Kick-off: benchtop delta picking cell

Our dealers keep meeting small assembly shops and school laboratories that sort and load small parts by hand. They want a complete cell: a delta robot that takes loose parts poured in by the operator and sets them one by one into the customer's fixture. We plan 150 a year.

**Work**
- Parts 10 to 30 mm long, up to 20 g, with the gripper we supply. At least 2 litres in one filling.
- Payload at the tool mount: 0.5 kg. The mount must take our existing grippers: three M4 screws on a 36 mm circle, a 12.1 mm pilot and a 3 mm pin at 11 mm radius.
- Fixtures bolt down with M4 screws. The robot must reach at least 200 x 100 mm of fixture area, which must bear 200 N pressed down.
- One part every 0.8 s, placed repeatably within 0.1 mm.
- A 30 N sideways knock on the gripper's tip must not bend anything.

**Place**
- Bench space 500 mm wide and 700 mm deep, arms included; 800 mm high. Two people carry it, so 60 kg at most.
- 220 V, 50 Hz, 600 W. Compressed air at 0.5 to 0.7 MPa through 6 mm tube.
- Jobs are set up at the cell, without a separate computer.

**Safety and service**
- An emergency stop to ISO 13850 within reach of the operator at the front, and a connection for the customer's guard. Stop functions to PL d, ISO 13849-1. The arms must not drop when power fails.
- A dealer's technician must be able to change any control unit on the bench with hand tools.

We have machining, sheet metal, welding, printing and assembly in house. Outside we can call on foundries, moulders, extruders, spring makers, grinders, platers, painters and board assemblers, and on the usual automation catalogues.

## Design

## What the work asks of the arms

Loose parts have to be spread out, found, picked and carried to the fixture. I put the fixture plate in front, where hands load it, a shaking backlit tray behind it, and a hopper behind that. A camera looks down on the tray.

The hardest reach is the tray's right rear pick corner, 62 mm right of the hub and 168 mm behind it. With 140 mm arms and 265 mm rods, the front left arm stands there at 78° below level, inside its 85° limit. A 240 mm rod would need 89°, past that limit. The right arm's rods lean asin(168/265) = 39° sideways, so their joints must allow 45°.

Going from that corner to the plate turns an arm about 50°. In 0.3 s this means a peak near 330°/s and 39 rad/s². I estimate 0.8 kg moving, 0.5 kg of it payload. If one arm did all the work:

- weight: 0.8 x 9.81 x 0.14 = 1.1 N m
- acceleration: the load moves 195 mm while the arm turns 0.87 rad, at up to 4 x 0.195/0.3² = 8.7 m/s²; 0.8 x 8.7 x 0.195/0.87 = 1.6 N m

On top comes the rotor: 60 g of wave generator within 21 mm of the axis, and usually under 0.1 kg cm² in the motor, need at most 0.000037 x 30² x 39 = 1.3 N m.

## Where everything stands

| Choice | Taken | Rejected, and why |
|---|---|---|
| Frame | two posts at mid depth, gusseted | four corner posts: 30 mm posts in a 345 mm frame leave 285 mm, less than the 290 mm plate |
| Electrics | cabinet on top, 722 mm in all | behind: even 200 mm more makes about 810 mm deep, over the 700 |
| Reducer | strain wave, 30:1 | planetary: 3 arcmin of backlash at 140 mm is 0.12 mm, over the whole placing tolerance |
| Rod joints | pinned, preloaded bearings | spring-held ball cups: the 30 N knock, 60 mm below the platform's middle, can pull a rod with 1,800/62 = 29 N, which the springs would have to exceed all the time |

Each post is 30 x 85 x 460 mm. Sideways, the weak way, 30 N at the top moves the pair 30 x 460³/(12 x 69,000 x 2 x 191,000) = 0.01 mm.

## Shoulders that aim true

A 100 W servo motor gives 0.32 x 30 x 0.68 = 6.5 N m, with peaks of 16 N m, which the reducer bears. At 4,500 rpm the arm turns 900°/s. Both torque and speed cover the need. The motor's brake holds about 0.32 x 30 = 9.6 N m with the power off.

The reducer's crossed roller bearing carries the arm directly. Its bracket ends in a tenon, one flank of which is also the reducer's seat face. Held against the wall of a mortise in the hub plate, that flank aims the axis over 42 mm. All three mortises are cut in one set-up.

Polyurethane sleeves on steel pins meet a runaway arm half a degree past its range, and stop it within an estimated 10° more.

## Light links without play

The upper arm is a milled truss, 8 mm thick. At 16 N m the chord by the first window carries about 500 N on 3.2 x 8 mm, or 20 MPa. The rods are 9 x 1 mm tube and buckle near 2,000 N, against 114 N across the arm at peak torque.

At each elbow and wrist a crossbar turns in two flanged bearings, and a rod is pinned to each of its ends. Two rods per arm, 62 mm apart, keep the platform level. This linkage is over-constrained, so pin spacing is held to 0.03 mm and one jig bonds all six rods. The spacer between each pair of crossbar bearings is faced to suit its own block, which sets the preload.

## Taking hold of a part

An 8 mm suction cup with a 6.8 mm lip holds 0.06 MPa x 36 mm² = 2.2 N. A 20 g part carried sideways in the move above, with a friction of 0.5, needs 0.02 x (9.81 + 8.7/0.5) = 0.5 N. The nozzle gives way 4 mm against a spring. Its stem is ground to 0.012 mm of play, which puts the tip at most 0.02 mm off each way, and a key pin keeps its angle. A 30 N knock at the nozzle's steel end stresses the stem's M6 stud to about 87 MPa, under half the 190 MPa at which 303 stainless yields.

## From hopper to fixture

The hopper holds 2.9 litres to the brim. Its gate opens to 37 mm. Four rubber mounts of 54 N/mm under some 4.7 kg, 0.6 kg of parts included, give about 34 Hz, and 37 Hz with the hopper empty. To be isolated, the vibrator must run above 1.41 x 37 = 52 Hz, which its specification must still state.

The fixture plate is 8 mm steel with M4 threads every 38 x 25 mm. 200 N midway between its brackets bends it about 0.02 mm. At the right edge, 62 mm past the screws, even a strip 62 mm wide bears only 200 x 62/(62 x 8²/6) = 19 MPa, against 235.

## Making 150 a year

At this number no piece repays a mould or a die. Nearly everything is cut from stock or sheet.

| Pieces | Material | Process and what it asks |
|---|---|---|
| Base, top plate, posts, gussets, hub plate, brackets, plate brackets, button and stop boxes | 6061-T6 | milled; related seats in one set-up |
| Motor adapters | 6061-T6 | turned; both pilots in one chucking |
| Arms, rod ends, platform | 7075-T6 | milled; bearing bores reamed through |
| Crossbars, ring nuts, spacers | 7075-T6 | turned; crossbar tongues milled |
| Rods, fences | 6061 | sawn |
| Tool block, sleeve, stem, nozzle | 6061, brass, 303 stainless | milled or turned; stem ground |
| Fixture plate | S235, nickel plated | cut from ground flat stock, drilled, tapped |
| Tray; nozzle collar | acetal | milled; turned |
| Hopper | 304, 1.2 mm | cut; trough bent, end walls TIG welded to it |
| Rim trims | PVC profile | sawn to a mitre |
| Cabinet | DC01, 1.5 mm | cut; all but the flat rear cover bent; front and sides welded |
| Button and stop plates, box lid, bin rail | 5052 | cut; rail bent |
| Camera bracket; hose guard | S235; DC01 | cut, bent |
| Stem spring; interface board | 304; FR4 | coiled; made by a board assembler |

Motors, reducers, drives, controller, screen, camera, feeder, vibrator, switchgear, bearings and air parts are bought.

## Cables, air and stopping

Motor cables and the vacuum hose pass through the hub's 36 mm bore. The hose then runs down a rod of the right arm, through an inline filter. Compressed air enters at the left post's foot. The filter-regulator and ejector hang behind that post, so their exhaust and water stay out of the cabinet.

The emergency stop faces the operator at the right of the screen. Its yellow plate closes a milled box on the hood's side. Flat on that side, the button would be 85 mm behind the front and out of direct sight, and the push buttons' box has no room for its 40 mm head. The arms can't touch it: even one that pointed straight up would end 406 + 151 = 557 mm above the bench, and the box begins at 582.

The emergency stop and the guard socket each have two channels into a safety relay. It opens the torque-off inputs of all three drives and cuts the brakes' supply. Vacuum stays on, so a held part isn't thrown.

## Building and servicing

1. Posts and gussets go on the base, then feeder, tray, hopper and fixture plate.
2. Drives, arms, rods and platform are built under the top plate. This head is lowered onto the posts.
3. Electrics are screwed to the top plate, and the hood and rear cover closed round them.
4. The leads in the cabinet are plugged in from above, and the roof goes on with four screws.

Service opens the same roof; to change the screen, the hood comes off too.

## Check against the brief

One change called for below, a second gripper, is still to be drawn into the model that follows. It and the open points hold up its release.

| Target | Verdict |
|---|---|
| 0.5 kg payload | met: about 2.7 N m plus 1.3 for the rotor, against 6.5 |
| Existing grippers | met: three M4 on 36 mm, 3 mm pin hole at 11 mm, and 12.1 mm pilot, once the suction tool is unscrewed from the pilot hole |
| M4 fixtures | met: threads every 38 x 25 mm |
| Parts to 20 g and 30 mm | met for parts with a smooth face at least 8 mm wide (2.2 N of grip, 37 mm gate); missed for others, which need another gripper: one of our existing ones, chosen by trial on such parts, must come with the cell. Its air or wiring has to be worked out, and its weight comes off the 0.5 kg |
| 2 litres | volume met: 2.9; heavy fillings must be fed more gently. 2 litres of steel parts weigh some 8 kg, and whether the vibrator moves them has to be checked with its maker |
| 200 x 100 mm reach | met: arms between -19° and 58°, up to 50 mm above the plate |
| 200 N on the plate; 30 N knock | met: 19 MPa of 235; 87 MPa of 190 |
| 0.8 s; 0.1 mm | to be tested |
| 500 x 700 x 800 mm | met: about 410 x 610 x 722, arms, filter and fittings included |
| 60 kg | met: about 50 kg |
| 220 V, 600 W | met by estimate: 300 W of motors and 120 W at 24 V leave 180 W for losses |
| Air supply | met for 6 mm tube and 0.7 MPa; at 0.5 MPa the ejector's vacuum of 0.06 MPa is to be tested |
| Set-up at the cell | hardware met: 13.3 inch touch screen and controller; software to be tested |
| Emergency stop in reach | met: beside the screen, facing the front, on the yellow background that ISO 13850 asks for |
| Guard connection; arms held | met: two-channel M12 socket; brakes hold 9.6 N m against 1.1 |
| PL d | to be calculated from the parts' failure data, category and diagnostic coverage, then tested on the whole chain |
| Control units changed on the bench | met: all screwed or clipped in, and reached as above |

Weak spots that remain:

- The cell is open, and needs a guard wherever hands can reach in. It comes without a plug to bridge the guard socket, with which the arms could run unguarded. They can't run until a guard is wired in, so dealers need one for demonstrations too.
- Outside the pick window a rod can meet a post. Only the controller's limits prevent it, and these have still to be set and tested.
- A full-speed crash into a stop exceeds the reducer's momentary rating. Reducer and pin bearings must then be inspected, and the sleeves need a drop test. This stays open: the drives' 900°/s must be capped nearer the 330°/s needed, and the crash torque worked out again.
- Spacers match their own blocks, so a dealer changes block, bearings and spacer as a set.

design.py (build123d, millimetres) builds the pieces and their assembly, and ends with product, the parts list, where each made piece names the folder of its shop programs. Its other words: bodies: what moves as one, the first standing still; joins: how the copies of a body hold; joints: a tree, each at 0 in the pose drawn; holds_by: the pair that keeps a setting, or hand, or load; stops: copies that meet at the end of a range; loops: pins that close a linkage; couples: gears, screws, belts and cables; springs: their two ends; cables: drawn only; order: each copy with the way it comes from, and how far; show: about six seconds of the product at work; in_place: wound, tied or threaded where it sits; yearly: how many are made in a year; spec: the ratings, loads, sizes and flows of such a product; drives: what moves each axis; tools: tool points with their payload; unit: two parts of one bought reducer or screw; tolerances: datums, sizes and fits that matter, by piece. Part 1 of 4:

FILE: design.py
"""Benchtop delta picking cell: a three-arm delta robot under its own control cabinet, with tray feeder and hopper."""
import math
from functools import cache

from build123d import *


UP, DOWN, LEFT, RIGHT, FRONT, REAR = (0, 0, 1), (0, 0, -1), (-1, 0, 0), (1, 0, 0), (0, -1, 0), (0, 1, 0)
ON_Z = (Align.CENTER, Align.CENTER, Align.MIN)
UNDER_Z = (Align.CENTER, Align.CENTER, Align.MAX)
SIDES = (-1, 1)

# Metric threads (ISO 261), clearance holes (ISO 273), counterbores and nuts
PITCH = {2.5: 0.45, 3: 0.5, 4: 0.7, 5: 0.8, 6: 1, 8: 1.25, 10: 1.5}
CLEARANCE = {3: 3.4, 4: 4.5, 5: 5.5, 6: 6.6, 8: 9}
COUNTERBORE = {3: (6.5, 3.5), 4: (8, 4.5), 5: (10, 5.5), 6: (11, 6.5), 8: (15, 8.5)}
CAP_HEAD = {3: (5.5, 2.5), 4: (7, 3), 5: (8.5, 4), 6: (10, 5), 8: (13, 6)}
CLINCH, CLINCH_SHANK = {4: (5.4, 7.9, 2)}, 0.9
G18, G18_PITCH, G18_CORE = 9.728, 0.907, 8.8  # ISO 228 G1/8 air ports
LEAD_IN, DOWEL_PRESS, DOWEL_SLIP = 0.4, 0.02, 0.05  # a dowel is tight in one piece and free in the other
EDGE_BREAK = 0.3  # cut edges that a hand meets are drawn square: those of plates and large panels are broken by so much on the mill, and small pieces are tumbled

# Linkage. In a leg's own frame x runs outward along the arm, y along the shoulder axis toward the motor
LEG_ANGLES = (0, 120, 240)
SHOULDER_R, SHOULDER_Z = 65, 406
ARM_L, ROD_L, ROD_GAP, WRIST_R = 140, 265, 62, 36
PLATFORM_AT = (0, -10, 196)
SWING = (-30, 85)  # down from level

# Frame
WIDTH, PLATE_T, CORNER = 345, 18, 12
HALF = WIDTH / 2
BASE_Z, BASE_FRONT, BASE_STEP = 16, -28, 235
BASE_REAR, TONGUE_HALF = 410, 120  # the narrow rear of the base carries the hopper
BASE_TOP = BASE_Z + PLATE_T
POST_W, POST_D, POST_H, POST_FRONT = 30, 85, 460, 145
POST_X, POST_Y, POST_REAR = HALF - POST_W / 2, POST_FRONT + POST_D / 2, POST_FRONT + POST_D
POST_BOLT, POST_DOWEL = 27.5, 6
POST_FRONT_HOLES = [220 + 22 * i for i in range(3)]
POST_SIDE_SCREWS = {-1: [(25, 58), (25, 70)], 1: [(-35, 104), (-35, 114)]}  # seats of an optional guard
POST_INNER_SCREW, TOP_SEAT_SCREW = (-35, 442), (-130, -40)  # two more, on the left post's inner face and under the top plate
AIR_PORT_Z = 30
TOP_Z = BASE_TOP + POST_H
DECK_Z = TOP_Z + PLATE_T
TOP_FRONT, TOP_REAR = -90, 233.5
GUSSET_L, GUSSET_H, GUSSET_T, GUSSET_TOE, GUSSET_THROAT = 105, 80, 10, 10, (42, 31)
GUSSET_BLEND, GUSSET_LAND, GUSSET_CORNER = 3, 0.5, 10  # a cove spreads both straight edges into a foot
GUSSET_FOOT_SCREWS, GUSSET_POST_SCREW, GUSSET_GRIP = (30, 55), 50, 25
FEET = [(s * x, y) for x, y in ((152, -6), (96, 386)) for s in SIDES]
FOOT_D, FOOT_H, FOOT_STEM = 42, 11, 20
BASE_SPARE_M4, BASE_SPARE_M8 = [(-115, -18), (0, -18), (43, -18), (68, -18)], [(-143, 76)]
PLUG_AT, PLUG_D = (-125, -5), 12
RAIL_X, RAIL_FRONT, RAIL_L, RAIL_W, RAIL_H, RAIL_T, RAIL_SCREWS = -130, 17, 126, 15, 26, 3, (42, 106)
GUARD_Y, GUARD_Z, GUARD_H, GUARD_W, GUARD_LEG, GUARD_SCREWS = 172, 2, 122, 22, 25, (20, 76)
GUARD_SCREW_Y = GUARD_Y - GUARD_LEG + 9

# Hub and shoulders
HUB_T, HUB_TIP, HUB_FACET, HUB_BORE = 16, 78, (5, 28), 36
HUB_Z = TOP_Z - HUB_T
HUB_SCREW_R, HUB_SCREW_ANGLES, HUB_DOWEL_R, HUB_DOWEL_ANGLE, HUB_DOWEL, HUB_DOWEL_SEAT = 40, (60, 105), 42, 82.5, 5, 10.2
BRACKET_IN, BRACKET_OUT = 7, 24
BRACKET_T, BRACKET_MID = BRACKET_OUT - BRACKET_IN, (BRACKET_IN + BRACKET_OUT) / 2
BRACKET_HALF, BRACKET_H, BRACKET_CHAMFER, NECK = 45, 48, 22, (-35, 7)
BRACKET_HEEL = 14  # the smaller chamfer at the inner corner, round the lower stop pin
BRACKET_HOLE, BRACKET_HOLES, NECK_HOLES, NECK_HOLE_DEPTH = 3, [(39, 41), (0, -43)], [(2, 48), (2, 56)], 4
# The neck ends in a tenon, one flank of which is the reducer's seat face. That flank is held against the wall of a mortise in the hub while the screws
# are tightened, which aims the shoulder axis over 42 of length, to 0.8 mrad at the limits. The dowel only sets the radius, and leaves the flank free to seat
TENON_T, TENON_H, MORTISE_DEPTH, MORTISE_PLAY, MORTISE_RUN_OUT, MORTISE_R = 16, 3.5, 3, 0.05, 3.5, 3.2
NECK_TOP = HUB_Z + MORTISE_DEPTH - SHOULDER_Z
NECK_SCREWS, NECK_DOWEL_X, NECK_DOWEL, NECK_DOWEL_HOLE = (-28, 0), -14, 4, 4.1
# End stops: a hard polyurethane sleeve on a hardened pin meets the arm half a degree past each end of the swing. At full speed, rotor, links and 0.5 kg bring
# 2.5 J to the upper one and 7.7 J to the lower. With the drive still pushing at 16 N m they give 7 degrees at 90 N m, and 10 degrees (5 of 13 of wall) at 160 N m.
# Part of that stops the links; the reducer, which ratchets at 100 N m, gets about 65 N m at worst, and is inspected with the pin bearings after such a crash
STOP_PAST, STOP_LEVER, STOP_PIN, STOP_PIN_L, BUFFER_D, BUFFER_H = 0.5, 29, 10, 28, 36, 12
# The top plate is pocketed over elbows 1 and 2, so that they clear it to 39 degrees: width and depth for the forks, and for the block
ELBOW_POCKETS, ELBOW_POCKET_R, ELBOW_POCKET_L, ELBOW_POCKET_CORNER = ((88, 11), (28, 15)), 172, 44, 6.5
# Strain wave reducer, size 17
REDUCER_D, REDUCER_FLANGE_D, REDUCER_FLANGE_T, REDUCER_PCD, REDUCER_FACE = 63, 79, 4, 71, 5
OUTPUT_D, OUTPUT_FACE, OUTPUT_PCD, OUTPUT_BORE, OUTPUT_DOWEL, DOWEL_SLOT, RATIO = 40, 1, 27, 10, 3, 1.5, 30
OUTPUT_THREAD, DOWEL_SLOT_W = 10.5, OUTPUT_DOWEL + DOWEL_SLIP
ADAPTER_D, ADAPTER_GAP, MOTOR_FACE = 88, 0.5, 36
ADAPTER_FIT = 0.005  # both bores lie at the middle of K6, and hold the motor to about 0.03 of the reducer's axis at their limits
ADAPTER_SEAT = BRACKET_OUT + REDUCER_FLANGE_T
ADAPTER_CORNER_R = 0.2  # the most in the seat's corner that the broken edge of the reducer's flange clears; both are drawn square
SEAL_D, SEAL_CORD, SEAL_ROOM = 55, 1.5, 1.15  # O-ring that keeps the grease in
# Servo motor with the standard 40 mm flange: 30 pilot, 46 bolt circle, 8 shaft
MOTOR_W, MOTOR_L, MOTOR_FLANGE_T, MOTOR_PILOT, MOTOR_PCD, SHAFT_D, SHAFT_L = 40, 92, 5, 30, 46, 8, 25
POWER_PLUG, ENCODER_PLUG = (55, 13), (79, 8)  # along the motor, and height
END_CAP_SCREWS, SMALL_HEAD_D = 31, 3.6  # bolt circle of the encoder cover, and the heads on it and on the plugs
SHAFT_END = MOTOR_FACE - SHAFT_L

# Upper arm, joints and rods
ARM_T, ARM_HUB_R, ARM_ROOT, CHORD, STRUT, WINDOW_R, FLARE_R = 8, 23, 14.5, 3.2, 2.8, 2.1, 5
WINDOW_FIRST, WINDOW_PITCH, WINDOWS = 35, 13, 7
BLOCK, BLOCK_W, BLOCK_R = 22, 20, 3
BEARING_D, BEARING_W, BEARING_FLANGE_D, BEARING_FLANGE_T = 15, 4, 16.5, 0.8  # F6700
BEARING_SEAT_D = BEARING_D - 0.015  # the middle of N7
BAR_D, BAR_END_D, COLLAR_D, COLLAR_W, BAR_PITCH = 10, 9, 11.6, 4, 0.75
BAR_SEAT = BLOCK_W / 2 + BEARING_FLANGE_T
BAR_RELIEF_D, BAR_RELIEF_W = 9.6, 0.8  # groove at the collar, so that the bearing's inner ring lies flat on it
BAR_THREAD = (BAR_SEAT - 1.3, BAR_SEAT + 4.7)
BAR_CREST_D = BAR_D - 0.02  # within 6h, and smaller than the seat: the bearings slide over the thread
NUT_W, NUT_AF = 4.5, 13
# The nut, at 2 N m, clamps both inner rings against a spacer that is matched to its block and bearings, and stays with them. The gap between the inner rings
# is gauged under a weight of 20 N, and the spacer is faced to that length and 0.008 for the nut's squeeze, within 0.003: 14 to 26 N of preload
BAR_SPACER_BORE, BAR_SPACER_L, BAR_SPACER_STOCK, BAR_SPACER_SQUEEZE = BAR_D + 0.05, 2 * (BAR_SEAT - BEARING_W), 0.4, 0.008
# Each rod pin runs in a duplex pair of MF63 bearings; their inner rings stand proud, and the screw, at 0.4 N m, clamps them in the fork
PIN_BEARING_D, PIN_BEARING_W, PIN_FLANGE_D, PIN_FLANGE_T, PIN_RING_D, PIN_RING_PROUD = 6, 2.5, 7.2, 0.6, 3.84, 0.4
PIN_SEAT_D, PIN_SEAT_LEAD_IN = PIN_BEARING_D - 0.01, 0.3  # the middle of N7
PIN_D, PIN_L, PIN_THREAD_D, PIN_THREAD, PIN_HEAD_D, PIN_HEAD_H = 3, 8, 2.5, 3.5, 5.5, 1.8
PIN_BEARING_IN = PIN_BEARING_W - PIN_FLANGE_T
TONGUE_T, TONGUE_L = 2 * PIN_BEARING_IN - 0.04, 14  # the outer rings meet before their flanges seat, so the pair keeps its own preload
FORK_W, FORK_T, FORK_DEPTH, FORK_L, FORK_LEAD, PIN_SINK = 11, 12, 13.5, 19, 3, 0.6
FORK_SLOT = 2 * (PIN_BEARING_W + PIN_RING_PROUD) + 0.04  # room to slide on, which the screw draws shut
ROD_D, ROD_WALL, SPIGOT_D, SPIGOT_L = 9, 1, 6.8, 12  # the spigot leaves 0.1 a side for the epoxy
TUBE_GAP = 0.4  # the tube ends short of both forks, so that the pins of one bonding jig set all six rods alike, to 0.02
TUBE_L = ROD_L - 2 * (FORK_L + TUBE_GAP)
FILTER_OFF, FILTER_ALONG, FILTER_TURN, FILTER_LEAN, FILTER_D, FILTER_BODY, FILTER_L = 25, 124, 35, 12, 17, 38, 62  # beside the front rod of arm 1
HOSE_D, WRAP_D, HOSE_PUSH, TIED, TIES, TIE_W, TIE_T = 6, 10, 10, (180, 198), (183, 195), 2.5, 1
HOSE_OFF = (ROD_D + WRAP_D) / 2
WRAP_TIE_AT, WRAP_TIE_WAY = (7.5, 9, 221), (-0.3, 0.5, 1)  # a third tie keeps the wrap shut where the hose leaves the rod

# Platform and tool, from the platform's middle
WRIST_BLOCK, WRIST_CHAMFER, SPOKE_W, PLATFORM_T = 19, 2, 12, 10
FLANGE_PCD, FLANGE_THREAD, FLANGE_PIN, FLANGE_PIN_R = 36, 6, 3, 11  # tool flange: three M4 and a pin hole, with the sleeve's hole as its pilot
TOOL_W, TOOL_H, CHAMBER_D, CHAMBER_H = 20, 22, 11, 17
SLEEVE_D, SLEEVE_L, SLEEVE_THREAD, SLEEVE_PITCH, SLEEVE_UP, SLEEVE_AF = 14, 22, 12, 1, 6, 13
STEM_D, STEM_PLAY, STEM_BORE, STEM_HEAD_D, STEM_HEAD_T, STEM_STUD, STROKE = 8, 0.012, 3, 10, 1.5, 9, 4  # ground to its sleeve, and oiled
STEM_HOLLOW_D, STEM_HOLLOW, RUN_OUT_D, RUN_OUT = 4, 38, 6.2, 3
SLEEVE_TOP, SLEEVE_END = PLATFORM_T / 2 + SLEEVE_UP, -PLATFORM_T / 2 - SLEEVE_L
# A pin through the sleeve runs in a closed keyway: the cup keeps its angle to a third of a degree each way, and the nozzle unscrews by its collar
KEY_D, KEY_L, KEY_TIP, KEY_Z = 2, 6, 3, SLEEVE_END + 9
KEYWAY_W, KEYWAY_L, KEYWAY_FLOOR, KEYWAY_Z = KEY_D + 0.04, STROKE + KEY_D + 1, KEY_TIP - 0.15, KEY_Z - STROKE / 2
CUSHION = 3
NOZZLE_TOP = SLEEVE_END - STROKE - CUSHION
NOZZLE_D, NOZZLE_BODY, NOZZLE_SEAT_D, NOZZLE_SEAT, NOZZLE_NECK_D, NOZZLE_L, NOZZLE_BORE = 13, 8, 10, 9, 4.5, 26, 2
GRIP_D, GRIP_H, GRIP_PRESS = 17, 8, 0.08
CUP_D, CUP_H, CUP_SOCKET = 8, 9, 5
BARB_D, BARB = 3.5, (2, 3.5)  # groove for the cup's bead, from the nozzle's tip
TIP_Z = NOZZLE_TOP - NOZZLE_L + CUP_SOCKET - CUP_H
SPRING_D, SPRING_WIRE, SPRING_COILS, SPRING_FREE = 9, 0.7, 3, 14
SPRING_FITTED = PLATFORM_T / 2 + CHAMBER_H - SLEEVE_TOP - STEM_HEAD_T
FITTING_H = 15

# Work plate
WORK_X, WORK_Y, WORK_T, WORK_Z = (-127, 163), (-68, 76), 8, 72
GRID = [(38 * i, 25 * j - 52) for i in range(-2, 5) for j in range(5)]
FENCE_T, FENCE_H, FENCE_DROP = 6, 14, 2
REAR_FENCE_SCREWS, SIDE_FENCE_SCREWS = (-100, 18, 136), (-45, 50)
STAND_X, STAND_T, STAND_Y, STAND_NOSE, LEDGE_W, LEDGE_T = 88, 12, (-50, 68), 12, 14, 10
STAND_SCREWS, STAND_GRIP, LEDGE_SCREWS = (0, 50), 10, (-14, 35)
LEDGE_X = (STAND_T + LEDGE_W) / 2

# Feeder, tray and hopper
FEED_X, TRAY_Y = 9, 146
TRAY_L, TRAY_W, TRAY_H, TRAY_WALL, TRAY_FLOOR, TRAY_Z = 250, 124, 24, 5, 4, 79
TRAY_SCREWS = [(s * (TRAY_L / 2 - 6), t * (TRAY_W / 2 - 6)) for s in SIDES for t in SIDES]
GROOVES, GROOVE_PITCH, GROOVE_L, GROOVE_R, GROOVE_DEPTH = 11, 9, 210, 10, 0.4
PICK_X, PICK_Y = (-60, 62), (103, 168)  # from the floor of the tray to 50 above it, links and nozzle stay 5 clear of posts, hopper and tray wall here
FOOT_PLATE_T = 4  # the feeder's plate and the vibrator's lugs are screwed down from above
FEEDER_PLATE, FEEDER_SCREWS, FEEDER_SOCKET = (216, 152), [(s * 100, t * 69) for s in SIDES for t in SIDES], (-75, 18)
HOPPER_T, HOPPER_R, HOPPER_Z, HOPPER_Y, HOPPER_L, LIP_L = 1.2, 2, 113, 235, 130, 43
CHUTE_HALF, RIM_HALF, CHUTE_H, FUNNEL_H, HOPPER_H, OUTLET_H = 57, 102, 73, 140, 162, 48
LIP_H, LIP_KNEE = 10, (-6, 20)  # ahead of the gate the chute's walls are low, and the wrist passes over them
GATE_W, GATE_Z, GATE_H, GATE_SLOTS, GATE_SCREW_Z, GATE_TRAVEL = 110, 20, 115, (-34, 0, 34), 65, 30
TRIM_W, TRIM_H, TRIM_CAP = 4.4, 10, 1.6
GATE_DROP = GATE_Z - HOPPER_T  # its slots run on above the screws, so that it shuts on the trough's floor
GATE_LIFT = HOPPER_H + TRIM_CAP - TRIM_H - GATE_Z - GATE_H  # until it meets the trim; for larger parts it is taken off
VIBRATOR_W, VIBRATOR_L, VIBRATOR_BASE_H, VIBRATOR_LUGS, VIBRATOR_SOCKET_Z = 70, 120, 22, (110, 20), 16
# The vibrator hangs clear of the base plate on four rubber mounts, which keep its shaking from tray, work plate and robot
VIBRATOR_GAP, MOUNT_D, MOUNT_H, MOUNT_STUD, MOUNT_THREAD = 4, 15, 15, 10, 5
VIBRATOR_Y = HOPPER_Y + HOPPER_L / 2
MOUNT_X, MOUNT_ROWS = 47, (-50, 20)
VIBRATOR_SCREWS, HOPPER_SCREWS = [(s * MOUNT_X, y) for s in SIDES for y in MOUNT_ROWS], [(s * 22, t * 40) for s in SIDES for t in SIDES]
CAMERA_Y, CAMERA_W, CAMERA_L, CAMERA_DROP, CAMERA_BRACKET_T = 120, 29, 42, 40, 4  # it hangs low enough for a hand to reach its plug
CAMERA_SCREW_Z, RJ45 = -CAMERA_DROP - 28, (11.9, 8.3, 14)  # IEC 60603-7 socket
CAMERA_SCREWS, CAMERA_FOOT_SCREWS = [(s * 10, CAMERA_SCREW_Z) for s in SIDES], [(s * 10, 20) for s in SIDES]
CAMERA_BACK, CAMERA_WAY = CAMERA_Y + CAMERA_W / 2, 25  # the way passes a plug with its boot
# Filter-regulator and vacuum unit hang behind the left post, so that neither exhaust nor condensate gets into the cabinet
REGULATOR_Z, REGULATOR_SCREWS = 170, [(0, 56), (0, 72)]
REGULATOR_W, REGULATOR_OUT, REGULATOR_PORT, REGULATOR_ELBOW = 25, 32, 18.5, 18  # its axis from the post, each port from that axis, and their length
EJECTOR_Z, EJECTOR_SIZE, EJECTOR_SCREWS = 335, (20, 42, 60), [(0, s * 44) for s in SIDES]
EJECTOR_PORT, EJECTOR_PLUG = (30, 8), (18, 6)  # ports: from the post, and length; plug: height, and length

# Cabinet, heights from the deck
SHEET, BEND_R, FLANGE = 1.5, 2, 18
CABINET_H, CABINET_LOW, SLOPE_TOP, SLOPE_FOOT, FRONT_SEAM = 210, 156, -35, 0, -62
LOUVRE_W, LOUVRE_H, LOUVRE_ROWS = 12, 5, [40 + 19 * i for i in range(6)]
LOUVRE_SPAN = {-1: (10, 190), 1: (70, 190)}
HOOD_SCREW_IN, HOOD_SCREWS, COVER_SCREWS, COVER_EDGE_SCREWS = 11, (-20, 22), (25, 130), (-100, 100)
ROOF_SCREWS, ROOF_LEDGE_Y, FLANGE_RELIEF = (28, 205), 15, 4  # the roof comes off, and every plug and terminal is reached from above
COVER_DROP = PLATE_T - 1
SCREEN_W, SCREEN_H, SCREEN_T, SCREEN_Z, SCREEN_BODY, GLASS, PICTURE = 320, 190, 6, 112, (296, 164, 30), (306, 174, 1.5), (296, 166)
SCREEN_SCREWS = [(x, s * 88.5) for s in SIDES for x in (-110, 0, 110)]
PANEL_HOLE, PANEL_THREAD = 22.3, 22  # IEC 60947-5-1 22 mm controls
RELEASE_AT = (42, 60)  # brake release, on the right side
# The emergency stop faces the front from a box on the same side, above all that the arms can reach. Pocket: width, height and depth
STOP_BOX_AT, STOP_BOX_W, STOP_BOX_H, STOP_BOX_D, STOP_POCKET, STOP_CABLE = (-58, 100), 50, 60, 50, (38, 40, 44), (34, 0)
STOP_BOX_SCREWS, STOP_PLATE_SCREWS = [(y, s * 25) for y in (14, 42) for s in SIDES], [(s * 20, t * 25) for s in SIDES for t in SIDES]
BOX_X, BOX_W, BOX_H, BOX_D, FACE_T, BUTTON_PITCH = 107, 116, 40, 46, 3, 34
BOX_CORNER = 16  # off its right rear edge, where a rod passes when arm 1 is in its buffer
BOX_POCKETS, BOX_POCKET_H, LID_W = ((98, 35), (82, 42)), 33, BOX_D - BOX_CORNER  # width and depth
FACE_SCREWS = [(s * 53.5, t * 14.5) for s in SIDES for t in SIDES]
LID_SCREWS = [(y, t * 14.5) for y in (12, 26) for t in SIDES]
BOX_SCREWS, BOX_CABLE, BOX_WAY, BOX_HATCH_Y = [(s * 53.5, 19) for s in SIDES], (28, 35), 12, 21
BOX_FRONT, BOX_Z = TOP_FRONT + 1, TOP_Z - BOX_H / 2
# What the cabinet holds
DRIVE_X, DRIVE_Y, DRIVE_SIZE = (-132, -82, -32), 122, (40, 150, 130)  # 10 apart, with their fins along the fan's draught
DRIVE_SCREWS = [(13, s * 80) for s in SIDES]
CONTROLLER_AT, CONTROLLER_SIZE = (67, 12), (90, 120, 55)
CONTROLLER_SCREWS = [(s * 38, t * 65) for s in SIDES for t in SIDES]
TAB_T = 3
BOARD_AT, BOARD_L, BOARD_W, BOARD_T, SPACER_H = (-96, -24), 100, 66, 1.6, 8
BOARD_SCREWS = [(s * (BOARD_L / 2 - 5), t * (BOARD_W / 2 - 5)) for s in SIDES for t in SIDES]
BOARD_OUTPUTS, BOARD_ROW, BOARD_PITCH = ("brake 1", "brake 2", "brake 3", "vacuum", "blow-off", "hopper"), 26, 11
BOARD_CHANNELS = {name: BOARD_PITCH * (i - 3) for i, name in enumerate(BOARD_OUTPUTS)}
BOARD_PLUGS = {"supply": (-32, -BOARD_ROW), "control": (7.5, -BOARD_ROW), "safety": (-43, 8), "vacuum unit": (BOARD_PITCH / 2, BOARD_ROW), "fan": (3 * BOARD_PITCH, BOARD_ROW),
               **{name: (BOARD_CHANNELS[name], BOARD_ROW) for name in ("brake 1", "brake 2", "brake 3", "hopper")}}
DIN_X, DIN_Y, DIN_L, DIN_SCREWS = 84, 151, 140, (-31, 42)  # IEC 60715 rail, 35 x 7.5
# The supply has 10 free beside it, and 20 between its vented end and a grille of its own
MODULES = {"Earth terminal": (28.5, 12, 60, 48), "Breaker": (53, 36, 82, 70), "Safety relay": (84.75, 22.5, 99, 114), "Supply": (126, 40, 125, 113)}
END_CLAMPS, END_CLAMP_SIZE = (19, 149.5), (6, 44, 34)
SUPPLY_GRILLE, GRILLE_W = range(20, 101, 8), 5
EARTH_AT, COVER_EARTH_AT, HOOD_EARTH_AT, ROOF_EARTH_AT, WASHER_T, LUG_T, LUG_L = (136, 72), (112, 138), (-20, 135), (5, 180), 0.5, 0.8, 13
FAN_AT, FAN_W, FAN_T = (-82, 85), 60, 15
FAN_SCREWS = [(s * 25, t * 25) for s in SIDES for t in SIDES]
INLET_AT, INLET_SIZE, INLET_SCREWS = (35, 122), (47, 27, 40), [(s * 29, 0) for s in SIDES]
GLANDS, GLAND_HOLE = [(-142, 22 + 26 * i) for i in range(4)], 12.3
GUARD_SOCKET_AT, GUARD_SOCKET_BACK, GUARD_SOCKET_H = (50, 40), 12, 14  # IEC 61076-2-101 M12, in a hole like the glands'


# ---------------------------------------------------------------- sketches and standard features

def polar(r, angle):
    return r * math.cos(math.radians(angle)), r * math.sin(math.radians(angle))


def turned(point, angle):
    x, y = point
    c, s = polar(1, angle)
    return x * c - y * s, x * s + y * c


def circle_of(d, count, start=0):
    return [polar(d / 2, start + 360 * i / count) for i in range(count)]


def at_z(points, z, origin=(0, 0)):
    return [(x + origin[0], y + origin[1], z) for x, y in points]


def at_y(points, y, origin=(0, 0)):
    return [(x + origin[0], y, z + origin[1]) for x, z in points]


def at_x(points, x, origin=(0, 0)):
    return [(x, y + origin[0], z + origin[1]) for y, z in points]


def outline(corners):
    """A face from its corners (x, y); a third number rounds that corner."""
    points, ends, edges = [Vector(c[0], c[1]) for c in corners], [], []
    for i, corner in enumerate(corners):
        p = points[i]
        if len(corner) == 2:
            ends.append((p, p))
            continue
        a, b = (points[i - 1] - p).normalized(), (points[(i + 1) % len(points)] - p).normalized()
        half, r = math.radians(a.get_angle(b)) / 2, corner[2]
        ends.append((p + a * (r / math.tan(half)), p + b * (r / math.tan(half))))
        edges.append(Edge.make_three_point_arc(ends[i][0], p + (a + b).normalized() * (r / math.sin(half) - r), ends[i][1]))
    edges += [Edge.make_line(ends[i - 1][1], ends[i][0]) for i in range(len(ends)) if (ends[i - 1][1] - ends[i][0]).length > 1e-6]
    face = Face(Wire(edges))
    return face if face.normal_at().Z > 0 else -face


def beside(points, distance):
    """The corners of a line that runs to the left of an open polyline, with the way each one turns."""
    points = [Vector(*p) for p in points]
    ways = [(b - a).normalized() for a, b in zip(points, points[1:])]
    corners = []
    for p, a, b in zip(points, ways[:1] + ways, ways + ways[-1:]):
        q = p + Vector(-a.Y - b.Y, a.X + b.X) * (distance / (1 + a.dot(b)))
        corners.append((q.X, q.Y, round(a.cross(b).Z, 6)))
    return corners


def bent_face(points, t, r, distance):
    """One face of a bent sheet that lies to the left of points."""
    return [(x, y, r + t - distance if turn > 0 else r + distance) if turn else (x, y) for x, y, turn in beside(points, distance)]


def bent_section(points, t, r):
    return outline(bent_face(points, t, r, 0) + bent_face(points, t, r, t)[::-1])


def half_section(corners):
    """The half section (radius, z) of a round piece, ready to revolve about z."""
    return Plane.XZ * outline(corners)


def holes(points, face, d, depth):
    """Holes that start at points on a face that looks toward face."""
    with Locations(*[Plane(p, z_dir=face) for p in points]):
        Cylinder(d / 2, depth, align=UNDER_Z, mode=Mode.SUBTRACT)


def tapped(points, face, size, depth):
    """Blind threads, drilled three pitches deeper."""
    holes(points, face, size - PITCH[size], depth + 3 * PITCH[size])
    holes(points, face, size, depth)


def counterbored(points, face, size, through, sunk=None):
    holes(points, face, CLEARANCE[size], through)
    holes(points, face, COUNTERBORE[size][0], sunk or COUNTERBORE[size][1])


def cones(points, face, d, hole):
    """90 degree countersinks and lead-in chamfers."""
    with Locations(*[Plane(p, z_dir=face) for p in points]):
        Cone(hole / 2, d / 2, (d - hole) / 2, align=UNDER_Z, mode=Mode.SUBTRACT)


def countersunk(points, face, size, through):
    holes(points, face, CLEARANCE[size], through)
    cones(points, face, 2.24 * size, CLEARANCE[size])


def seats(points, face, d, depth):
    """Reamed or bored holes with a lead-in."""
    holes(points, face, d, depth)
    cones(points, face, d + 2 * LEAD_IN, d)


def block(x, y, z, mode=Mode.ADD):
    """A block between two values on each axis."""
    with Locations((min(x), min(y), min(z))):
        Box(abs(x[1] - x[0]), abs(y[1] - y[0]), abs(z[1] - z[0]), align=Align.MIN, mode=mode)


def about(size, middle=0):
    return middle - size / 2, middle + size / 2


def boss(point, way, d, height):
    with Locations(Plane(point, z_dir=way)):
        Cylinder(d / 2, height, align=ON_Z)


def hexagon(across_flats, z=0):
    return Pos(0, 0, z) * outline(circle_of(across_flats / math.cos(math.radians(30)), 6))


# ---------------------------------------------------------------- frame

POST_SCREWS = [(s * POST_X, POST_Y + t * POST_BOLT) for s in SIDES for t in SIDES]
POST_DOWELS = [(s * POST_X, POST_Y) for s in SIDES]
GUSSET_SCREWS = [(s * POST_X, POST_FRONT - d) for s in SIDES for d in GUSSET_FOOT_SCREWS]
STAND_FEET = [(s * STAND_X, y) for s in SIDES for y in STAND_SCREWS]
WORK_SCREWS = [(s * STAND_X + LEDGE_X, y) for s in SIDES for y in LEDGE_SCREWS]
RAIL_FEET = [(RAIL_X, RAIL_FRONT + y) for y in RAIL_SCREWS]
HUB_SCREWS = [polar(HUB_SCREW_R, leg + a) for leg in LEG_ANGLES for a in HUB_SCREW_ANGLES]
HUB_DOWELS = [polar(HUB_DOWEL_R, leg + HUB_DOWEL_ANGLE) for leg in LEG_ANGLES[:2]]
HOOD_FEET = [(s * (HALF - HOOD_SCREW_IN), y) for s in SIDES for y in HOOD_SCREWS]
DRIVE_FEET = [(x + dx, DRIVE_Y + dy) for x in DRIVE_X for dx, dy in DRIVE_SCREWS]
DIN_FEET = [(DIN_X + x, DIN_Y) for x in DIN_SCREWS]


def make_base_plate():
    with BuildPart() as part:
        half = [(HALF - CORNER, BASE_FRONT), (HALF, BASE_FRONT + CORNER), (HALF, BASE_STEP, 3), (TONGUE_HALF, BASE_STEP, 12),
                (TONGUE_HALF, BASE_REAR - CORNER), (TONGUE_HALF - CORNER, BASE_REAR)]
        extrude(outline(half + [(-c[0], *c[1:]) for c in half[::-1]]), PLATE_T)
        counterbored(at_z(POST_SCREWS, 0), DOWN, 8, PLATE_T)
        seats(at_z(POST_DOWELS, PLATE_T), UP, POST_DOWEL + DOWEL_SLIP, PLATE_T)
        counterbored(at_z(GUSSET_SCREWS, 0), DOWN, 5, PLATE_T)
        tapped(at_z(FEEDER_SCREWS, PLATE_T, (FEED_X, TRAY_Y)), UP, 5, 10)
        tapped(at_z(STAND_FEET, PLATE_T) + at_z(VIBRATOR_SCREWS, PLATE_T, (FEED_X, VIBRATOR_Y)), UP, 4, 12)
        holes(at_z(FEET, PLATE_T), UP, 10, PLATE_T)
        holes(at_z(BASE_SPARE_M8, PLATE_T), UP, 8, PLATE_T)
        holes(at_z([PLUG_AT], PLATE_T), UP, PLUG_D, PLATE_T)
        tapped(at_z(BASE_SPARE_M4 + RAIL_FEET, PLATE_T), UP, 4, 9)
    return part.part


def elbow_pocket(leg, width):
    corners = [(ELBOW_POCKET_R + s * ELBOW_POCKET_L / 2, t * width / 2) for s, t in ((-1, -1), (1, -1), (1, 1), (-1, 1))]
    return outline([(*turned(corner, leg), ELBOW_POCKET_CORNER) for corner in corners])


def make_top_plate():
    with BuildPart() as part:
        half = [(HALF - CORNER, TOP_FRONT), (HALF, TOP_FRONT + CORNER), (HALF, TOP_REAR, 3)]
        extrude(outline(half + [(-c[0], *c[1:]) for c in half[::-1]]), PLATE_T)
        for width, depth in ELBOW_POCKETS:
            extrude([elbow_pocket(leg, width) for leg in LEG_ANGLES[:2]], depth, mode=Mode.SUBTRACT)
        counterbored(at_z(POST_SCREWS, PLATE_T), UP, 8, PLATE_T)
        counterbored(at_z(HUB_SCREWS, PLATE_T), UP, 6, PLATE_T)
        counterbored(at_z(GUSSET_SCREWS, PLATE_T), UP, 5, PLATE_T)
        counterbored(at_z(BOX_SCREWS, PLATE_T, (BOX_X, BOX_FRONT)), UP, 4, PLATE_T)
        seats(at_z(POST_DOWELS, 0), DOWN, POST_DOWEL + DOWEL_SLIP, PLATE_T)
        seats(at_z(HUB_DOWELS, 0), DOWN, HUB_DOWEL + DOWEL_SLIP, PLATE_T)
        holes(at_z(HOOD_FEET, 0), DOWN, CLEARANCE[4], PLATE_T)
        # Cable ways: hub, camera, buttons
        holes([(0, 0, 0)], DOWN, HUB_BORE, PLATE_T)
        holes([(FEED_X, CAMERA_Y, 0)], DOWN, CAMERA_WAY, PLATE_T)
        holes(at_z([BOX_CABLE], 0, (BOX_X, BOX_FRONT)), DOWN, BOX_WAY, PLATE_T)
        tapped(at_z(CAMERA_FOOT_SCREWS, 0, (FEED_X, CAMERA_BACK)) + at_z([TOP_SEAT_SCREW], 0), DOWN, 4, 9)
        tapped(at_z(DRIVE_FEET + DIN_FEET + [EARTH_AT], PLATE_T) + at_z(CONTROLLER_SCREWS, PLATE_T, CONTROLLER_AT), UP, 4, 9)
        tapped(at_z(BOARD_SCREWS, PLATE_T, BOARD_AT), UP, 3, 7)
        tapped([(x, TOP_REAR, PLATE_T / 2) for x in COVER_EDGE_SCREWS], REAR, 4, 9)
    return part.part


def post(side):
    with BuildPart() as part:
        Box(POST_W, POST_D, POST_H, align=ON_Z)
        for z, face in ((0, DOWN), (POST_H, UP)):
            tapped([(0, s * POST_BOLT, z) for s in SIDES], face, 8, 18)
            seats([(0, 0, z)], face, POST_DOWEL - DOWEL_PRESS, 14)
        counterbored([(0, POST_D / 2, z) for z in (GUSSET_POST_SCREW, POST_H - GUSSET_POST_SCREW)], REAR, 5, POST_D, POST_D - GUSSET_GRIP)
        tapped([(0, -POST_D / 2, z) for z in POST_FRONT_HOLES], FRONT, 4, 9)
        tapped(at_x(POST_SIDE_SCREWS[side], side * POST_W / 2), (side, 0, 0), 4, 8)
        if side < 0:
            holes([(-POST_W / 2, 0, AIR_PORT_Z)], LEFT, G18_CORE, POST_W)
            for s in SIDES:
                holes([(s * POST_W / 2, 0, AIR_PORT_Z)], (s, 0, 0), G18, 9)
            tapped([(POST_W / 2, GUARD_SCREW_Y - POST_Y, GUARD_Z + z) for z in GUARD_SCREWS], RIGHT, 4, 7)
            tapped(at_x([POST_INNER_SCREW], POST_W / 2), RIGHT, 4, 8)
            tapped(at_y(REGULATOR_SCREWS, POST_D / 2, (0, REGULATOR_Z)), REAR, 4, 9)
            tapped(at_y(EJECTOR_SCREWS, POST_D / 2, (0, EJECTOR_Z)), REAR, 3, 7)
    return part.part


def make_left_post():
    return post(-1)


def make_right_post():
    return post(1)


def make_gusset():
    with BuildPart() as part:
        with BuildSketch():
            with BuildLine():
                Polyline((GUSSET_TOE, GUSSET_H), (0, GUSSET_H), (0, 0), (GUSSET_L, 0), (GUSSET_L, GUSSET_TOE))
                ThreePointArc((GUSSET_L, GUSSET_TOE), GUSSET_THROAT, (GUSSET_TOE, GUSSET_H))
            make_face()
        extrude(amount=GUSSET_T / 2 + GUSSET_BLEND, both=True)
        web = outline([(GUSSET_LAND, GUSSET_LAND, GUSSET_CORNER), (2 * GUSSET_L, GUSSET_LAND), (2 * GUSSET_L, 2 * GUSSET_H), (GUSSET_LAND, 2 * GUSSET_H)])
        for s in SIDES:
            with BuildPart(mode=Mode.SUBTRACT) as recess:
                extrude(Pos(0, 0, s * GUSSET_T / 2) * web, s * 2 * GUSSET_BLEND)
                fillet(recess.edges().group_by(Axis.Z, reverse=s < 0)[0], GUSSET_BLEND)
        tapped([(x, 0, 0) for x in GUSSET_FOOT_SCREWS], FRONT, 5, 11)
        tapped([(0, GUSSET_POST_SCREW, 0)], LEFT, 5, 12)
    return part.part


def make_bin_rail():
    """Guides a reject bin beside the work plate, with a stop at the rear."""
    with BuildPart() as part:
        extrude(Plane.YZ * bent_section([(0, 0), (RAIL_L, 0), (RAIL_L, RAIL_H)], RAIL_T, RAIL_T), RAIL_W / 2, both=True)
        holes([(0, y, RAIL_T) for y in RAIL_SCREWS], UP, CLEARANCE[4], RAIL_T)
    return part.part


def make_hose_guard():
    """Hides the air elbow on the left post's inner face."""
    with BuildPart() as part:
        extrude(bent_section([(GUARD_W, 0), (0, 0), (0, -GUARD_LEG)], SHEET, BEND_R), GUARD_H)
        extrude(Plane.XZ * outline([(8, GUARD_H), (GUARD_W, GUARD_H - 24), (GUARD_W, GUARD_H)]), SHEET, mode=Mode.SUBTRACT)
        holes([(SHEET, GUARD_SCREW_Y - GUARD_Y, z) for z in GUARD_SCREWS], RIGHT, CLEARANCE[4], SHEET)
    return part.part


# ---------------------------------------------------------------- hub and shoulders

def arm_half_height(x):
    return ARM_ROOT + (BLOCK / 2 - ARM_ROOT) * x / (ARM_L - BLOCK / 2)


BRACKET_SCREWS = [turned((SHOULDER_R + x, BRACKET_MID), leg) for leg in LEG_ANGLES for x in NECK_SCREWS]
BRACKET_DOWELS = [turned((SHOULDER_R + NECK_DOWEL_X, BRACKET_MID), leg) for leg in LEG_ANGLES]
MORTISE_FLANKS = BRACKET_OUT - TENON_T - MORTISE_PLAY, BRACKET_OUT
REDUCER_SCREWS = circle_of(REDUCER_PCD, 6, 30)
OUTPUT_SCREWS = circle_of(OUTPUT_PCD, 6, 30)
MOTOR_SCREWS = circle_of(MOTOR_PCD, 4, 45)
BUFFERS = [turned((STOP_LEVER, -s * (arm_half_height(STOP_LEVER) + BUFFER_D / 2)), -end - s * STOP_PAST) for s, end in zip(SIDES, SWING)]
STOP_PIN_END = REDUCER_FACE - BUFFER_H


def mortise(leg):
    (x0, x1), (y0, y1) = [SHOULDER_R + x + s * MORTISE_RUN_OUT for s, x in zip(SIDES, NECK)], MORTISE_FLANKS
    return outline([(*turned(corner, leg), MORTISE_R) for corner in ((x0, y0), (x1, y0), (x1, y1), (x0, y1))])


def make_hub_plate():
    with BuildPart() as part:
        extrude(outline([turned((HUB_TIP, y), leg) for leg in LEG_ANGLES for y in HUB_FACET]), HUB_T)
        extrude([mortise(leg) for leg in LEG_ANGLES], MORTISE_DEPTH, mode=Mode.SUBTRACT)
        chamfer([edge for mouth in part.faces().sort_by(Axis.Z)[0].inner_wires() for edge in mouth.edges()], LEAD_IN)
        holes([(0, 0, HUB_T)], UP, HUB_BORE, HUB_T)
        holes(at_z(HUB_SCREWS, HUB_T), UP, 6, HUB_T)
        counterbored(at_z(BRACKET_SCREWS, HUB_T), UP, 6, HUB_T)
        seats(at_z(HUB_DOWELS, HUB_T), UP, HUB_DOWEL - DOWEL_PRESS, HUB_DOWEL_SEAT)
        seats(at_z(BRACKET_DOWELS, MORTISE_DEPTH), DOWN, NECK_DOWEL_HOLE, HUB_T)
    return part.part


def make_drive_bracket():
    """About the shoulder axis, in the leg's frame."""
    w, h, c = BRACKET_HALF, BRACKET_H, BRACKET_CHAMFER
    with BuildPart() as part:
        shape = outline([(BRACKET_HEEL - w, -h), (w - c, -h), (w, c - h), (w, h, 4), (NECK[1], h, 7), (NECK[1], NECK_TOP),
                         (NECK[0], NECK_TOP), (NECK[0], h - 4, 7), (-w, h - 14), (-w, BRACKET_HEEL - h)])
        extrude(Plane.XZ.offset(-BRACKET_OUT) * shape, BRACKET_T)
        block(NECK, (BRACKET_IN, BRACKET_OUT - TENON_T), (NECK_TOP - TENON_H, NECK_TOP), Mode.SUBTRACT)
        seats([(0, BRACKET_OUT, 0)], REAR, REDUCER_D, BRACKET_T)
        holes(at_y(REDUCER_SCREWS, BRACKET_OUT), REAR, 4, BRACKET_T)
        holes(at_y(BRACKET_HOLES, BRACKET_OUT), REAR, BRACKET_HOLE, BRACKET_T)
        holes(at_y(NECK_HOLES, BRACKET_OUT), REAR, BRACKET_HOLE, NECK_HOLE_DEPTH)
        seats(at_y(BUFFERS, BRACKET_IN), FRONT, STOP_PIN - DOWEL_PRESS, STOP_PIN_END + STOP_PIN_L - BRACKET_IN)
        tapped([(x, BRACKET_MID, NECK_TOP) for x in NECK_SCREWS], UP, 6, 16)
        seats([(NECK_DOWEL_X, BRACKET_MID, NECK_TOP)], UP, NECK_DOWEL - DOWEL_PRESS, 11)
    return part.part


def make_motor_adapter():
    """Round pieces of the shoulder lie along z, which is the leg's y."""
    rim, r, pilot, c = BRACKET_OUT + ADAPTER_GAP, (REDUCER_FLANGE_D - ADAPTER_FIT) / 2, (MOTOR_PILOT - ADAPTER_FIT) / 2, LEAD_IN
    with BuildPart() as part:
        revolve(half_section([(pilot, ADAPTER_SEAT + SEAL_ROOM), (SEAL_D / 2, ADAPTER_SEAT + SEAL_ROOM), (SEAL_D / 2, ADAPTER_SEAT), (r, ADAPTER_SEAT),
                              (r, rim + c), (r + c, rim), (ADAPTER_D / 2, rim), (ADAPTER_D / 2, MOTOR_FACE - 1),
                              (ADAPTER_D / 2 - 1, MOTOR_FACE), (pilot + c, MOTOR_FACE), (pilot, MOTOR_FACE - c)]), Axis.Z)
        counterbored(at_z(REDUCER_SCREWS, MOTOR_FACE), UP, 4, MOTOR_FACE - ADAPTER_SEAT)
        holes(at_z(MOTOR_SCREWS, MOTOR_FACE), UP, 4, MOTOR_FACE - ADAPTER_SEAT)
    return part.part


def make_reducer_housing():
    """Outer race of the crossed roller bearing, lip seal and circular spline."""
    r, inner = REDUCER_D / 2 - 0.01, OUTPUT_D / 2 + 0.05
    flange = REDUCER_FLANGE_D / 2 - 0.01
    with BuildPart() as part:
        revolve(half_section([(inner, REDUCER_FACE), (r - 1, REDUCER_FACE), (r, REDUCER_FACE + 1), (r, BRACKET_OUT), (flange, BRACKET_OUT), (flange, ADAPTER_SEAT),
                              (21.7, ADAPTER_SEAT), (21.7, 20), (25, 20), (25, 14), (inner, 14), (inner, 12.55), (inner + 3.05, 9.5), (inner, 6.45)]), Axis.Z)
        holes(at_z(REDUCER_SCREWS, ADAPTER_SEAT), UP, CLEARANCE[4], REDUCER_FLANGE_T)
    return part.part


def make_reducer_output():
    """Output flange with the inner race and the flexspline's cup."""
    r = OUTPUT_D / 2 - 0.01
    with BuildPart() as part:
        revolve(half_section([(OUTPUT_BORE / 2, OUTPUT_FACE), (r - 0.3, OUTPUT_FACE), (r, OUTPUT_FACE + 0.3), (r, 6.5), (r + 3, 9.5), (r, 12.5), (r, 14.5), (21.5, 14.5),
                              (21.5, 27), (20.8, 27), (20.8, 15.3), (8, 15.3), (8, 8.5), (OUTPUT_BORE / 2, 8.5)]), Axis.Z)
        holes(at_z(OUTPUT_SCREWS, OUTPUT_FACE), DOWN, 4, OUTPUT_THREAD)
        holes([(OUTPUT_PCD / 2, 0, OUTPUT_FACE)], DOWN, OUTPUT_DOWEL - DOWEL_PRESS, 5)
    return part.part


def make_wave_generator():
    with BuildPart() as part:
        revolve(half_section([(1.7, SHAFT_END - 1.5), (7, SHAFT_END - 1.5), (7, 20.5), (20.7, 20.5), (20.7, 26.5), (9, 26.5), (9, 30),
                              (SHAFT_D / 2 + 0.4, 30), (SHAFT_D / 2, 29.6), (SHAFT_D / 2, SHAFT_END), (1.7, SHAFT_END)]), Axis.Z)
        block((0, 5.4), about(3), (SHAFT_END, 30), Mode.SUBTRACT)  # DIN 6885 keyway, 3 wide
    return part.part

def make_motor():
    """The flange face is z = 0; the plugs stand toward -y."""
    with BuildPart() as part:
        with BuildSketch():
            RectangleRounded(MOTOR_W, MOTOR_W, 2)
        extrude(amount=MOTOR_FLANGE_T)
        for start, end, inset in ((MOTOR_FLANGE_T, 20, 0), (20, 21, 0.5), (21, 46, 0), (46, 47, 0.5), (47, 62, 0), (62, 63, 0.5), (63, MOTOR_L - 1, 0), (MOTOR_L - 1, MOTOR_L, 1)):
            with BuildSketch(Plane.XY.offset(start)):
                Rectangle(MOTOR_W - 2 * inset, MOTOR_W - 2 * inset)
                with Locations(*circle_of(MOTOR_PCD + 5, 4, 45)):
                    Circle(6.4, mode=Mode.SUBTRACT)
            extrude(amount=end - start)
        boss((0, 0, 0), DOWN, MOTOR_PILOT - 0.02, 2.5)
        for (along, high), length in ((POWER_PLUG, 17), (ENCODER_PLUG, 20)):
            with BuildSketch(Plane.XZ.offset(MOTOR_W / 2 - 1)):
                with Locations((0, along)):
                    RectangleRounded(20, length, 2)
            extrude(amount=high + 1)
            for s in SIDES:
                boss((s * 7, -MOTOR_W / 2 - high, along), FRONT, SMALL_HEAD_D, 0.8)
        for point in at_z(circle_of(END_CAP_SCREWS, 4, 45), MOTOR_L):
            holes([point], UP, SMALL_HEAD_D + 1, 1.5)
            boss(Vector(point) - Vector(0, 0, 1.5), UP, SMALL_HEAD_D, 1.2)
        holes(at_z(MOTOR_SCREWS, 0), DOWN, CLEARANCE[4], MOTOR_FLANGE_T)
        holes([(0, 0, -2.5)], DOWN, SHAFT_D + 0.06, 62.5)
    return part.part


def make_motor_shaft():
    with BuildPart() as part:
        boss((0, 0, -SHAFT_L), UP, SHAFT_D - 0.01, SHAFT_L + 59.9)
        block((0, 5.2), about(2.99), (2 - SHAFT_L, 16 - SHAFT_L))  # DIN 6885 key, 3 x 3 x 14
        holes([(0, 0, -SHAFT_L)], DOWN, 3, 8)
    return part.part


def make_adapter_seal():
    with BuildPart() as part:
        Torus((SEAL_D - SEAL_CORD) / 2, SEAL_CORD / 2)
    return part.part


def make_output_cap():
    """Shuts the output's bore, through which the shaft screw is reached."""
    r, wall = OUTPUT_BORE / 2 + 0.2, 1.2
    with BuildPart() as part:
        revolve(half_section([(0, -1), (r + 1.5, -1), (r + 1.5, 0), (r, 0), (r, 2.3), (r - 0.5, 2.8), (r - wall, 2.8), (r - wall, 0), (0, 0)]), Axis.Z)
    return part.part


def make_stop_buffer():
    """Pushed onto its pin until it lies on the reducer's fixed ring."""
    with BuildPart() as part:
        revolve(half_section([(STOP_PIN / 2 - 0.15, 0), (BUFFER_D / 2, 0), (BUFFER_D / 2, BUFFER_H, 2), (STOP_PIN / 2 - 0.15, BUFFER_H)]), Axis.Z)
    return part.part


# ---------------------------------------------------------------- arms, joints and rods

def truss_window(i):
    """Triangles that point down and up in turn, between the chords and the struts."""
    x, way = WINDOW_FIRST + i * WINDOW_PITCH, 1 if i % 2 else -1
    reach = WINDOW_PITCH - STRUT
    corners = [(x, way), (x - reach, -way), (x + reach, -way)]
    return outline([(u, s * (arm_half_height(u) - CHORD + (1.5 if s == way else 0)), WINDOW_R) for u, s in corners])


def make_upper_arm():
    """About the shoulder axis, in the leg's frame, lying level."""
    neck, tip = ARM_L - BLOCK / 2, ARM_L + BLOCK / 2
    with BuildPart() as part:
        with BuildSketch(Plane.XZ) as side:
            add(outline([(0, -ARM_ROOT), (neck, -BLOCK / 2), (tip, -BLOCK / 2, BLOCK_R), (tip, BLOCK / 2, BLOCK_R), (neck, BLOCK / 2), (0, ARM_ROOT)]))
            Circle(ARM_HUB_R)
            fillet(side.vertices().filter_by_position(Axis.X, 1, ARM_HUB_R - 1), 10)
            add([truss_window(i) for i in range(WINDOWS)], mode=Mode.SUBTRACT)
        extrude(amount=BLOCK_W / 2, both=True)
        for s in SIDES:
            relief = outline([(-2 * ARM_HUB_R, s * ARM_T / 2), (neck, s * ARM_T / 2, FLARE_R), (neck, s * BLOCK_W), (-2 * ARM_HUB_R, s * BLOCK_W)])
            extrude(relief, 2 * ARM_HUB_R, both=True, mode=Mode.SUBTRACT)
        seats([(0, ARM_T / 2, 0)], REAR, OUTPUT_D, ARM_T / 2 - OUTPUT_FACE)
        holes([(0, OUTPUT_FACE, 0)], REAR, 16, ARM_T)
        holes(at_y(OUTPUT_SCREWS, OUTPUT_FACE), REAR, CLEARANCE[4], ARM_T)
        with BuildSketch(Plane.XZ):  # the pilot centres the arm, so the dowel only clocks it
            with Locations((OUTPUT_PCD / 2, 0)):
                SlotCenterToCenter(DOWEL_SLOT, DOWEL_SLOT_W)
        extrude(amount=ARM_T, both=True, mode=Mode.SUBTRACT)
        pilot_floor = part.faces().filter_by(Plane.XZ).filter_by_position(Axis.Y, OUTPUT_FACE - 0.1, OUTPUT_FACE + 0.1)[0]
        chamfer(pilot_floor.inner_wires().sort_by_distance((OUTPUT_PCD / 2, OUTPUT_FACE, 0))[0].edges(), LEAD_IN)
        for s in SIDES:
            seats([(ARM_L, s * BLOCK_W / 2, 0)], (0, s, 0), BEARING_SEAT_D, BLOCK_W)
    return part.part


def make_crossbar(blank=False):
    """Along z, with the collar toward +z; the pins lie along x. The blank is the bar before its relief and thread are cut."""
    end, r, seat, c = ROD_GAP / 2 + BAR_END_D / 2, BAR_END_D / 2, BAR_D / 2 - 0.005, 0.5
    crest, ramp = (BAR_CREST_D / 2, c) if blank else (BAR_D / 2, 0)
    with BuildPart() as part:
        revolve(half_section([(0, -end), (r, -end, r), (r, -BAR_THREAD[1] - c), (crest, -BAR_THREAD[1]), (crest, -BAR_THREAD[0] - ramp), (seat, -BAR_THREAD[0]),
                              (seat, BAR_SEAT), (COLLAR_D / 2, BAR_SEAT), (COLLAR_D / 2, BAR_SEAT + COLLAR_W), (r, BAR_SEAT + COLLAR_W + COLLAR_D / 2 - r), (r, end, r), (0, end)]), Axis.Z)
        if not blank:
            floor, start = BAR_RELIEF_D / 2, BAR_SEAT - BAR_RELIEF_W
            revolve(half_section([(floor, start), (seat, start), (seat, BAR_SEAT), (floor, BAR_SEAT)]), Axis.Z, mode=Mode.SUBTRACT)
        for s in SIDES:
            for t in SIDES:
                block((t * TONGUE_T / 2, t * BAR_D), about(2 * BAR_D), (s * (ROD_GAP / 2 - TONGUE_L), s * (end + 1)), Mode.SUBTRACT)
        holes([(TONGUE_T / 2, 0, s * ROD_GAP / 2) for s in SIDES], RIGHT, PIN_SEAT_D, TONGUE_T)
        for t in SIDES:
            cones([(t * TONGUE_T / 2, 0, s * ROD_GAP / 2) for s in SIDES], (t, 0, 0), PIN_SEAT_D + 2 * PIN_SEAT_LEAD_IN, PIN_SEAT_D)
    return part.part


def make_bearing_spacer():
    with BuildPart() as part:
        Cylinder(COLLAR_D / 2, BAR_SPACER_L)
        Cylinder(BAR_SPACER_BORE / 2, BAR_SPACER_L, mode=Mode.SUBTRACT)
    return part.part


def make_ring_nut():
    """Its nose, at z = 0, bears on the bearing's inner ring only."""
    with BuildPart() as part:
        revolve(half_section([(BAR_D / 2, 0), (COLLAR_D / 2, 0), (COLLAR_D / 2 + 2, 2), (COLLAR_D / 2 + 2, NUT_W), (BAR_D / 2, NUT_W)]), Axis.Z)
        extrude(hexagon(NUT_AF), NUT_W, mode=Mode.INTERSECT)
    return part.part


def make_bearing_outer():
    """The flange's seat is z = 0."""
    r, t = BEARING_D / 2, BEARING_FLANGE_T
    with BuildPart() as part:
        revolve(half_section([(5.95, t - BEARING_W), (r - 0.2, t - BEARING_W), (r, t - BEARING_W + 0.2), (r, 0), (BEARING_FLANGE_D / 2, 0), (BEARING_FLANGE_D / 2, t),
                              (6.9, t), (6.9, t - 0.3), (5.95, t - 0.3)]), Axis.Z)
    return part.part


def make_bearing_inner():
    with BuildPart() as part:
        boss((0, 0, BEARING_FLANGE_T), DOWN, 11.84, BEARING_W)
        holes([(0, 0, BEARING_FLANGE_T)], UP, BAR_D, BEARING_W)
    return part.part


def make_pin_bearing_outer():
    """The flange's seat is z = 0."""
    r, t, bore, back = PIN_BEARING_D / 2, PIN_FLANGE_T, PIN_RING_D / 2 + 0.03, -PIN_BEARING_IN
    with BuildPart() as part:
        revolve(half_section([(bore, back), (r - 0.1, back), (r, back + 0.1), (r, 0), (PIN_FLANGE_D / 2, 0), (PIN_FLANGE_D / 2, t), (bore, t)]), Axis.Z)
    return part.part


def make_pin_bearing_inner():
    top, length = PIN_FLANGE_T + PIN_RING_PROUD, PIN_BEARING_W + PIN_RING_PROUD
    with BuildPart() as part:
        boss((0, 0, top), DOWN, PIN_RING_D, length)
        holes([(0, 0, top)], UP, PIN_D, length)
    return part.part


def make_pivot_screw():
    r, thread, end = PIN_D / 2 - 0.005, PIN_THREAD_D / 2, -PIN_L - PIN_THREAD
    with BuildPart() as part:
        revolve(half_section([(0, end), (thread - 0.3, end), (thread, end + 0.3), (thread, -PIN_L), (r - 0.2, -PIN_L), (r, 0.2 - PIN_L),
                              (r, 0), (PIN_HEAD_D / 2, 0), (PIN_HEAD_D / 2, PIN_HEAD_H, 0.6), (0, PIN_HEAD_H)]), Axis.Z)
        extrude(hexagon(2, PIN_HEAD_H), -1.4, mode=Mode.SUBTRACT)
    return part.part


def make_rod_end():
    """The pin lies along x through the origin; the rod runs toward +z."""
    r, s, h, c = FORK_W / 2, SPIGOT_D / 2, FORK_SLOT / 2, LEAD_IN
    with BuildPart() as part:
        extrude(Plane.YZ * outline([(-r, -r, r), (r, -r, r), (r, FORK_L), (-r, FORK_L)]), FORK_T / 2, both=True)
        block(about(FORK_SLOT), about(2 * FORK_W), (-FORK_W, FORK_DEPTH), Mode.SUBTRACT)
        lead_in = outline([(-h - 2 * c, -r - c), (c - h, 2 * c - r), (h - c, 2 * c - r), (h + 2 * c, -r - c)])  # round the inner edges of both cheeks
        revolve(lead_in, Axis.X, 180, mode=Mode.SUBTRACT)
        for turn in (0, 180):
            extrude(Rot(0, 0, turn) * lead_in, FORK_LEAD, mode=Mode.SUBTRACT)
        revolve(half_section([(0, FORK_L), (s, FORK_L), (s, FORK_L + SPIGOT_L - 0.5), (s - 0.5, FORK_L + SPIGOT_L), (0, FORK_L + SPIGOT_L)]), Axis.Z)
        holes([(FORK_T / 2, 0, 0)], RIGHT, PIN_HEAD_D + 1, PIN_SINK)
        seats([(FORK_T / 2 - PIN_SINK, 0, 0)], RIGHT, PIN_D, FORK_T / 2)
        holes([(0, 0, 0)], RIGHT, PIN_THREAD_D, FORK_T)
    return part.part


def make_rod():
    with BuildPart() as part:
        with BuildSketch():
            Circle(ROD_D / 2)
            Circle(ROD_D / 2 - ROD_WALL, mode=Mode.SUBTRACT)
        extrude(amount=TUBE_L)
    return part.part
